Hand-over after the visit to the network installer

They fit out 19-inch cabinets and open racks, and keep meeting equipment without rack ears: modems, small switches, desktop power supplies, instruments. They want a fixed cantilever shelf, 2U high, that hangs from the two front posts alone, since many of their racks have no usable rear posts. We expect to sell 4,000 a year. It is a commodity, so it must be cheap.

**Rack (IEC 60297 / EIA-310)**
- Front panel 482.6 ±0.4 mm wide, 88.1 mm high at most.
- Fixing points on 465.1 x 76.2 mm; 9.5 mm square post holes for M6 cage nuts.
- Posts 450 mm apart.
- Reach behind the posts' front faces: 450 mm at most, to leave room for cables in a 600 mm cabinet.

**Equipment**
- Up to 400 mm wide, 340 mm deep and 65 mm tall, on rubber feet from 10 mm across and up to 5 mm tall.
- It is slid in from the front and must not go off the back when pushed home.
- Some of it needs cabinet air from below. There is no fan.

**Loads**
- 25 kg in all, either spread over the shelf or as one 340 mm deep unit pushed fully back.
- A 200 N sideways push at the same time, about halfway back, from a snagged cable or a leaning installer.
- The rear edge may drop 5 mm at most, and must come back to within 1 mm once unloaded.
- Racks are moved empty, so there is no transport load.

**Handling and surroundings**
- One person fits it from the front aisle with a screwdriver, and removes it without touching its neighbours. 4 kg at most.
- No sharp corners where hands go.
- Dry indoor rooms. Light grey, to match the cabinets.
- It must be earthed through the rack, without a separate lead.

**Design reasoning**

**What the front posts have to hold**

Everything hangs from four M6 screws, with the load behind them. I rate the shelf at 30 kg and 250 N sideways, a little above the 25 kg and 200 N asked for. 30 kg is 294 N. On a shelf 380 mm deep, whose ears are 2 mm thick and lie in front of the posts, an even load acts 188 mm behind the posts' front faces. The shelf's own weight adds about 31 N.

The rear wants to drop, so the ears' upper ends press on the posts and the lower screws are pulled. Each lower screw sees about (294 + 31) x 188 / 76.2 / 2 = 400 N before prying. One 25 kg unit, 340 mm deep and pushed fully back, acts at 206 mm and gives about 370 N, so the even 30 kg covers it. These are small loads for an M6 screw. The sheet round the screw is what needs care.

**Walls up or walls down**

The shelf needs a deck and two deep side members. If the members hang below the deck, 65 mm of equipment and 2 mm of deck leave about 21 mm for them. At 25 kg plus its own weight, each side would then pass 276 x 188 / 2 = 25,900 N mm into its ear over only 21 mm of height, as a couple of at least 25,900 / 21 = 1,230 N on thin sheet. Over 70 mm of height it would be 370 N. Folded up beside the equipment, the walls can be 78 mm high, and they also keep it from sliding off sideways.

At the ear, 73 mm of wall height is joined. The bending stress there is 30,600 / (2 x 73² / 6) = 17 MPa, so the walls are hardly loaded. The moment falls to nothing at the rear, so each wall is level for its first 12 mm and then tapers to the height of the rear lip. The taper saves about 0.4 kg and leaves the sides open for cables.

Separate brackets riveted or welded to a plain tray would also work, but they put joints where the moment is greatest and add pieces to a cheap product. I make the body from one folded sheet: deck, two walls, two ears, a front flange and a rear lip.

The body is 445 mm wide, which leaves 2.5 mm a side between the posts. With the shelf centred, the ears' flat backs begin 224.5 mm from the middle and the posts' edges stand at 225 mm, so the posts bear on flat metal and not on the bend. A 448 mm body would put the bend on the posts' edges.

**The deck's free edges, and what they cost the ears**

A bare 2 mm deck, supported only at the walls, would sag 5 x 0.00148 x 441⁴ / (384 x 210,000 x 0.667) = 5.2 mm at 25 kg. That alone breaks the limit. A 3 mm deck with bare edges would bring the shelf to about 4.6 kg. So I fold the edges.

The rear lip goes up and stands 8 mm above the deck, where it is also the equipment's stop. The front flange has to go down, because an upturned one would be a step to lift equipment over. It reaches 10 mm below the deck, and its bend gives a rounded edge to slide over.

That flange sets the deck's underside 10 mm above the bottom of the panel, while the lower screws sit at 5.8 mm. The ears must therefore hang below the deck as unsupported feet, and this is the weak place of the shelf. The weakest section crosses the rounded corner of the notch, 8.9 mm above the screws, where the ear is 15.7 mm wide: 400 x 8.9 / (15.7 x 2² / 6) = 340 MPa.

This settles material and thickness together:
- Soft drawing steel of about 200 MPa yields even under the brief's pushed-back unit, at 315 MPa.
- 1.5 mm sheet sees about 545 MPa under that unit and 605 MPa with the sideways push, too much even for S550MC.
- 2.5 mm sheet weighs 4.0 kg before any powder.
- 2 mm S355MC, with 355 MPa of yield, holds on average across the foot, but has next to nothing in hand once the sideways push is added.
- 2 mm S550MC, with 550 MPa of yield, keeps a factor of 1.6 on average with that push and still bends at an inside radius of 2 mm. It costs more, but it is what I use.

The notch beside the foot has R2 corners. It is wide enough that they lie beside the ear's bend and not in it.

**Air through the deck**

A 10 mm rubber foot must not drop into a vent, so I use 3.5 mm round holes and not slots. They lie 10 mm apart in staggered rows, in two bands near the front and the rear. A 340 mm deep unit pushed fully back covers the rear band and nine of the front band's eleven rows, and the middle stays plain. There are 302 holes a band, 604 in all, and they open about 3.5% of the deck.

**Making 4,000 a year**

A progressive die for a flat of about 594 x 404 mm would not pay at this number. A laser would spend most of its time piercing vents. A turret punch suits the job: an eleven-pin cluster tool makes each band in 27 hits, and a single punch adds the last column of five. Blanks are sheared at 600 x 406 mm, twelve from a 1250 x 2500 sheet. The outline is kept to straight edges and few radii for stock tools. The flat is brushed on both faces, and the ears' free corners and the upper rear corners of walls and lip are R3. The front flange's tips and the walls' lower rear corners, which brushing alone would leave sharp, are punched to R2.

Six press-brake bends follow, all at one radius. S550MC springs back further than S355MC, so the bends need a trial. In the flat, the ears' feet lie beside the front flange. I stop the flange at 410 mm so that a 4 mm punch can pass between them. Its ends slant to 376 mm at the lower edge, rising only 2 mm, so the rounded tips keep a leg of about 6.4 mm from the bend line, just enough to lie on a 12 mm die. A 4 mm rise would leave them 4.6 mm.

The ears and front flange share one bend line and go down in one stroke. The lip comes next. The walls come last, on a 365 mm punch and die that fit between lip and ears. The rear corners are relieved 0.6 mm past the bends, and the lip ends 0.5 mm short of the walls, so nothing needs welding and the powder has no closed lap. The body is then phosphated and coated with about 80 µm of light grey powder.

**Fixing and earthing**

Four M6 x 16 pan screws, four cage nuts and four toothed washers (DIN 6798 A 6.4) are bought and packed loose. The ear holes are 7 mm, which leaves room for powder and some float. Powder insulates, so each washer bites through it and bonds the shelf through screw and nut.

The installer clips in the nuts, offers up the shelf, starts the lower screws, then the upper ones, levels it and tightens.

**Check against the brief**

- Panel width: to be tested. It is 482.8 mm coated, which leaves only about 0.2 mm below the upper limit for the error of four bends. Trimming 0.08 mm off each ear would centre it on 482.6 mm; that isn't in the model yet.
- Panel height: met at nominal size. The bare ear is 87.8 mm, and 80 µm on each end makes 87.96 against 88.1. A bare ear of 88.0 mm would miss by a hair, at 88.16 mm coated. Punching error and uneven powder share the 0.14 mm left, so both need a tolerance on the drawing.
- Fixing pattern and post opening: met, 465.1 x 76.2 mm, and 445.2 mm coated in 450.
- Reach behind the posts: met, 378 mm against 450 mm.
- Equipment room: met, about 441 mm between walls, 372 mm of flat deck and 76 mm of height, against 400, 340 and, with feet, 70 mm.
- Rear stop: met, 8 mm above the deck. On 5 mm feet the case still meets 3 mm of lip.
- 25 kg with 5 mm of drop: to be tested. I estimate 2 mm at 30 kg.
- 200 N sideways, and return to within 1 mm: to be tested. The push adds about 200 x 188 / 465 / 2 = 40 N to a lower screw. With the pushed-back unit, the foot then averages about 350 MPa. S355MC would be just under yield there, which is too close with 25 kg that could come down on someone; S550MC gives 550 / 350 = 1.6 against yield. At my own rating of 30 kg and 250 N together it is about 380 MPa, which leaves 1.4, and that rating stays provisional until tested.
- Mass: met, 3.2 kg against 4 kg.
- Air from below: vents provided; equipment temperatures to be tested.
- Earthing: to be tested on painted posts. If the cage nuts don't cut through the paint, toothed ones must replace them.
- Safe corners: to be tested by hand. The main corners are R3, and the front flange's tips and the walls' lower rear corners are R2. The trial bends must also show that the rounded tips fold cleanly on the die.
- Fitting and removal from the front: met. With the equipment off and four screws out, the shelf draws straight forward.
- Dry rooms and light grey: met by the phosphate and powder.
- Cost: not costed. Sheet, punching, bending, coating and fixings have to be priced at 4,000 a year.

The main open point is the notch. At 30 kg the average stress is below yield, but I estimate an elastic peak near 650 MPa at its edge, so a small spot yields at the first full load. Whether that stays local under repeated loads and pushes isn't shown. The strain there and the lasting drop must be worked out before release, and the notch reshaped if either is too high. The shelf must not travel in a loaded rack.

design.py (build123d, millimetres) builds the pieces and their assembly, and ends with product, the parts list, where each made piece names the folder of its shop programs. Its other words: bodies: what moves as one, the first standing still; order: each copy with the way it comes from, and how far; stands: false if it is held, hung or bolted down; mounted: what a wall, door or bench holds; carries: the load of its use; yearly: how many are made in a year; spec: the ratings, loads, sizes and flows of such a product; tools: tool points with their payload.

FILE: design.py
"""Cantilever rack shelf, 19 inch, 2U: one blank of sheet steel, punched, folded and powder coated.

x runs across the rack, y back from the ears' front faces, z up from their lower ends.
"""
from math import sqrt

from build123d import *


# Sheet
GRADE = "S550MC to EN 10149-2, pickled and oiled"  # for cold forming: it bends at 1 x thickness
T = 2
BEND_R = 2  # inside, on every bend
CORNER_R = 3  # on the ears, and on the upper rear corners of walls and lip
TIP_R = 2  # on the front flange's tips and the walls' lower rear corners, where hands go
NOTCH_R = 2  # in the front notches, which are wide enough to keep it off the ears' loaded bends
FRONT_RELIEF = 1  # how far those notches rise past the walls' bends
REAR_RELIEF = 0.6  # how far the rear corners are cut past the bends

# Ears: 19-inch rack, IEC 60297 / EIA-310, 2U, for M6 screws
PANEL_W = 482.6
PANEL_H = 87.8  # bare; the powder adds 0.16, and the limit is 88.1
SCREW_PITCH_X = 465.1
SCREW_PITCH_Z = 76.2
SCREW_HOLE_D = 7

# Tray
BODY_W = 445  # over the walls; the rack's posts stand 450 apart
DEPTH = 380
DECK_Z = 10  # the deck's underside; the front flange comes down to z = 0
WALL_LEVEL = 12  # the wall's top is level this far back
LIP_H = 10  # rear lip, from the deck's underside
CORNER_GAP = 0.5  # between the lip's ends and the walls
FLANGE_W = 410  # its tips are cut back to lie on the brake's die and let a punch pass the ears' feet
FLANGE_EDGE_W = 376  # along its lower edge
FLANGE_RISE = 2  # of its slanted ends, up to those tips; low, so that the rounded tips still reach the die

# Vents: two bands of a square grid that is turned 45 degrees
VENT_D = 3.5
VENT_SPACING = 10
VENT_MARGIN = 28  # from the front and the rear to the first row
VENT_GRIDS = [(27, 6), (28, 5)]  # holes a row and rows: the odd rows, and the even rows between them

RATED_KG = 30  # static, spread over the deck
SIDE_LOAD = 250  # newtons, across the rack

# Where the flats end and the bends begin
OUTER_R = BEND_R + T
DECK_X = BODY_W / 2 - OUTER_R
DECK_FRONT = OUTER_R
DECK_REAR = DEPTH - OUTER_R
WALL_FOOT = DECK_Z + OUTER_R
FLANGE_TOP = DECK_Z - BEND_R
EAR_ROOT = BODY_W / 2 + BEND_R
LIP_TOP = DECK_Z + LIP_H
LIP_X = BODY_W / 2 - T - CORNER_GAP
NOTCH_FRONT = DECK_FRONT + NOTCH_R
NOTCH_TOP = WALL_FOOT + FRONT_RELIEF
EAR_FOOT_X = EAR_ROOT + NOTCH_R
RELIEF_X = DECK_X - REAR_RELIEF
RELIEF_Y = DECK_REAR - REAR_RELIEF
RELIEF_TOP = WALL_FOOT + REAR_RELIEF
FLANGE_X = FLANGE_W / 2

SCREW_ZS = [(PANEL_H - SCREW_PITCH_Z) / 2, (PANEL_H + SCREW_PITCH_Z) / 2]
VENT_PITCH = VENT_SPACING * sqrt(2)
BAND_W = (VENT_GRIDS[0][1] - 1) * VENT_PITCH
BAND_YS = [VENT_MARGIN + BAND_W / 2, DEPTH - VENT_MARGIN - BAND_W / 2]

CORNER = (Align.MIN, Align.MIN)


def make_shelf():
    with BuildPart() as shelf:
        # Right half of the deck, notched beside the flange
        with BuildSketch(Plane.XY.offset(DECK_Z)):
            Polygon((0, DECK_FRONT), (DECK_X, DECK_FRONT), (DECK_X, RELIEF_Y), (RELIEF_X, RELIEF_Y),
                    (RELIEF_X, DECK_REAR), (0, DECK_REAR), align=None)
            with Locations((DECK_X, 0)):
                RectangleRounded(2 * (DECK_X - FLANGE_X), 2 * NOTCH_FRONT, NOTCH_R, mode=Mode.SUBTRACT)
        extrude(amount=T)

        # Front flange, folded down
        with BuildSketch(Plane.XZ.offset(-DECK_FRONT)):
            with Locations((0, DECK_Z)):
                Rectangle(FLANGE_X, T, align=CORNER)
        revolve(axis=Axis((0, DECK_FRONT, FLANGE_TOP), (1, 0, 0)), revolution_arc=90)
        with BuildSketch(Plane.XZ) as flange:
            Polygon((0, 0), (FLANGE_EDGE_W / 2, 0), (FLANGE_X, FLANGE_RISE), (FLANGE_X, FLANGE_TOP),
                    (0, FLANGE_TOP), align=None)
            fillet(flange.vertices().sort_by_distance((FLANGE_X, FLANGE_RISE))[0], TIP_R)
        extrude(amount=-T)

        # Rear lip, folded up
        with BuildSketch(Plane.XZ.offset(-DECK_REAR)):
            with Locations((0, DECK_Z)):
                Rectangle(RELIEF_X, T, align=CORNER)
        revolve(axis=Axis((0, DECK_REAR, WALL_FOOT), (1, 0, 0)), revolution_arc=90)
        with BuildSketch(Plane.XZ.offset(-DEPTH)) as lip:
            Polygon((0, WALL_FOOT), (RELIEF_X, WALL_FOOT), (RELIEF_X, RELIEF_TOP), (LIP_X, RELIEF_TOP),
                    (LIP_X, LIP_TOP), (0, LIP_TOP), align=None)
            fillet(lip.vertices().sort_by_distance((LIP_X, LIP_TOP))[0], CORNER_R)
        extrude(amount=T)

        # Side wall, folded up, tapering to the lip
        with BuildSketch(Plane.YZ.offset(DECK_X)):
            with Locations((DECK_FRONT, DECK_Z)):
                Rectangle(RELIEF_Y - DECK_FRONT, T, align=CORNER)
        revolve(axis=Axis((DECK_X, 0, WALL_FOOT), (0, -1, 0)), revolution_arc=90)
        with BuildSketch(Plane.YZ.offset(BODY_W / 2)) as wall:
            Polygon((DECK_FRONT, WALL_FOOT), (RELIEF_Y, WALL_FOOT), (RELIEF_Y, RELIEF_TOP), (DEPTH, RELIEF_TOP),
                    (DEPTH, LIP_TOP), (DECK_REAR, LIP_TOP), (WALL_LEVEL, PANEL_H), (DECK_FRONT, PANEL_H), align=None)
            fillet(wall.vertices().sort_by_distance((DEPTH, LIP_TOP))[0], CORNER_R)
            fillet(wall.vertices().sort_by_distance((DEPTH, RELIEF_TOP))[0], TIP_R)
        extrude(amount=-T)

        # The notch runs on round the wall's bend
        with BuildSketch(Plane.YZ.offset(DECK_X)):
            RectangleRounded(2 * NOTCH_FRONT, 2 * NOTCH_TOP, NOTCH_R)
        extrude(amount=OUTER_R, mode=Mode.SUBTRACT)

        # Ear, folded outward; its foot reaches below the deck
        with BuildSketch(Plane.YZ.offset(EAR_ROOT)):
            with Locations((0, NOTCH_TOP)):
                Rectangle(T, PANEL_H - NOTCH_TOP, align=CORNER)
        revolve(axis=Axis((EAR_ROOT, DECK_FRONT, 0), (0, 0, -1)), revolution_arc=90)
        with BuildSketch(Plane.XZ) as ear:
            with Locations((EAR_ROOT, 0)):
                Rectangle(PANEL_W / 2 - EAR_ROOT, PANEL_H, align=CORNER)
            RectangleRounded(2 * EAR_FOOT_X, 2 * NOTCH_TOP, NOTCH_R, mode=Mode.SUBTRACT)
            fillet(ear.vertices().group_by(Axis.Y)[0] + ear.vertices().group_by(Axis.X)[-1], CORNER_R)
            with Locations([(SCREW_PITCH_X / 2, z) for z in SCREW_ZS]):
                Circle(SCREW_HOLE_D / 2, mode=Mode.SUBTRACT)
        extrude(amount=-T)

        mirror(about=Plane.YZ)

        # Vent bands
        with BuildSketch(Plane.XY.offset(DECK_Z)):
            for columns, rows in VENT_GRIDS:
                with Locations([(0, y) for y in BAND_YS]):
                    with GridLocations(VENT_PITCH, VENT_PITCH, columns, rows):
                        Circle(VENT_D / 2)
        extrude(amount=T, mode=Mode.SUBTRACT)
    return shelf.part


if __name__ == "__main__":
    assembly = Compound(children=[
        Location((0, 0, 0)) * make_shelf(),  # Shelf-1
    ])

product = {
    "name": "Cantilever rack shelf, 19 inch, 2U",
    "yearly": 4000,
    "pieces": {"Shelf": {
        "folder": "shelf",
        "material": "structural steel S355",  # for density and stiffness; bought as GRADE, which is stronger
        "finish": "#cbc7c3 paint",  # light grey powder coat over phosphate
    }},
    "bodies": {"shelf": ["Shelf-1"]},
    "order": [{"put": ["Shelf-1"]}],
    "stands": False,
    # It hangs by its ears alone, on four M6 screws and cage nuts in the rack's front posts. A toothed washer
    # (DIN 6798 A 6.4) under each head bites through the powder and bonds the shelf to the rack's earth
    "mounted": ["Shelf-1"],
    "carries": [{"on": ["Shelf-1"], "newtons": round(RATED_KG * 9.81)}],
    "spec": {
        "size": [PANEL_W, DEPTH, PANEL_H],
        "grams": 3200,
        "rated_kg": RATED_KG,
        "loads": [{"on": "Shelf-1", "newtons": SIDE_LOAD, "way": [1, 0, 0], "at": [0, DEPTH / 2, DECK_Z + T]}],
        "mates": [["Shelf-1", "rack 19 2U"]],
        "swap": {"pull": [0, -1, 0], "grip": "Shelf-1", "tools": True},
    },
}
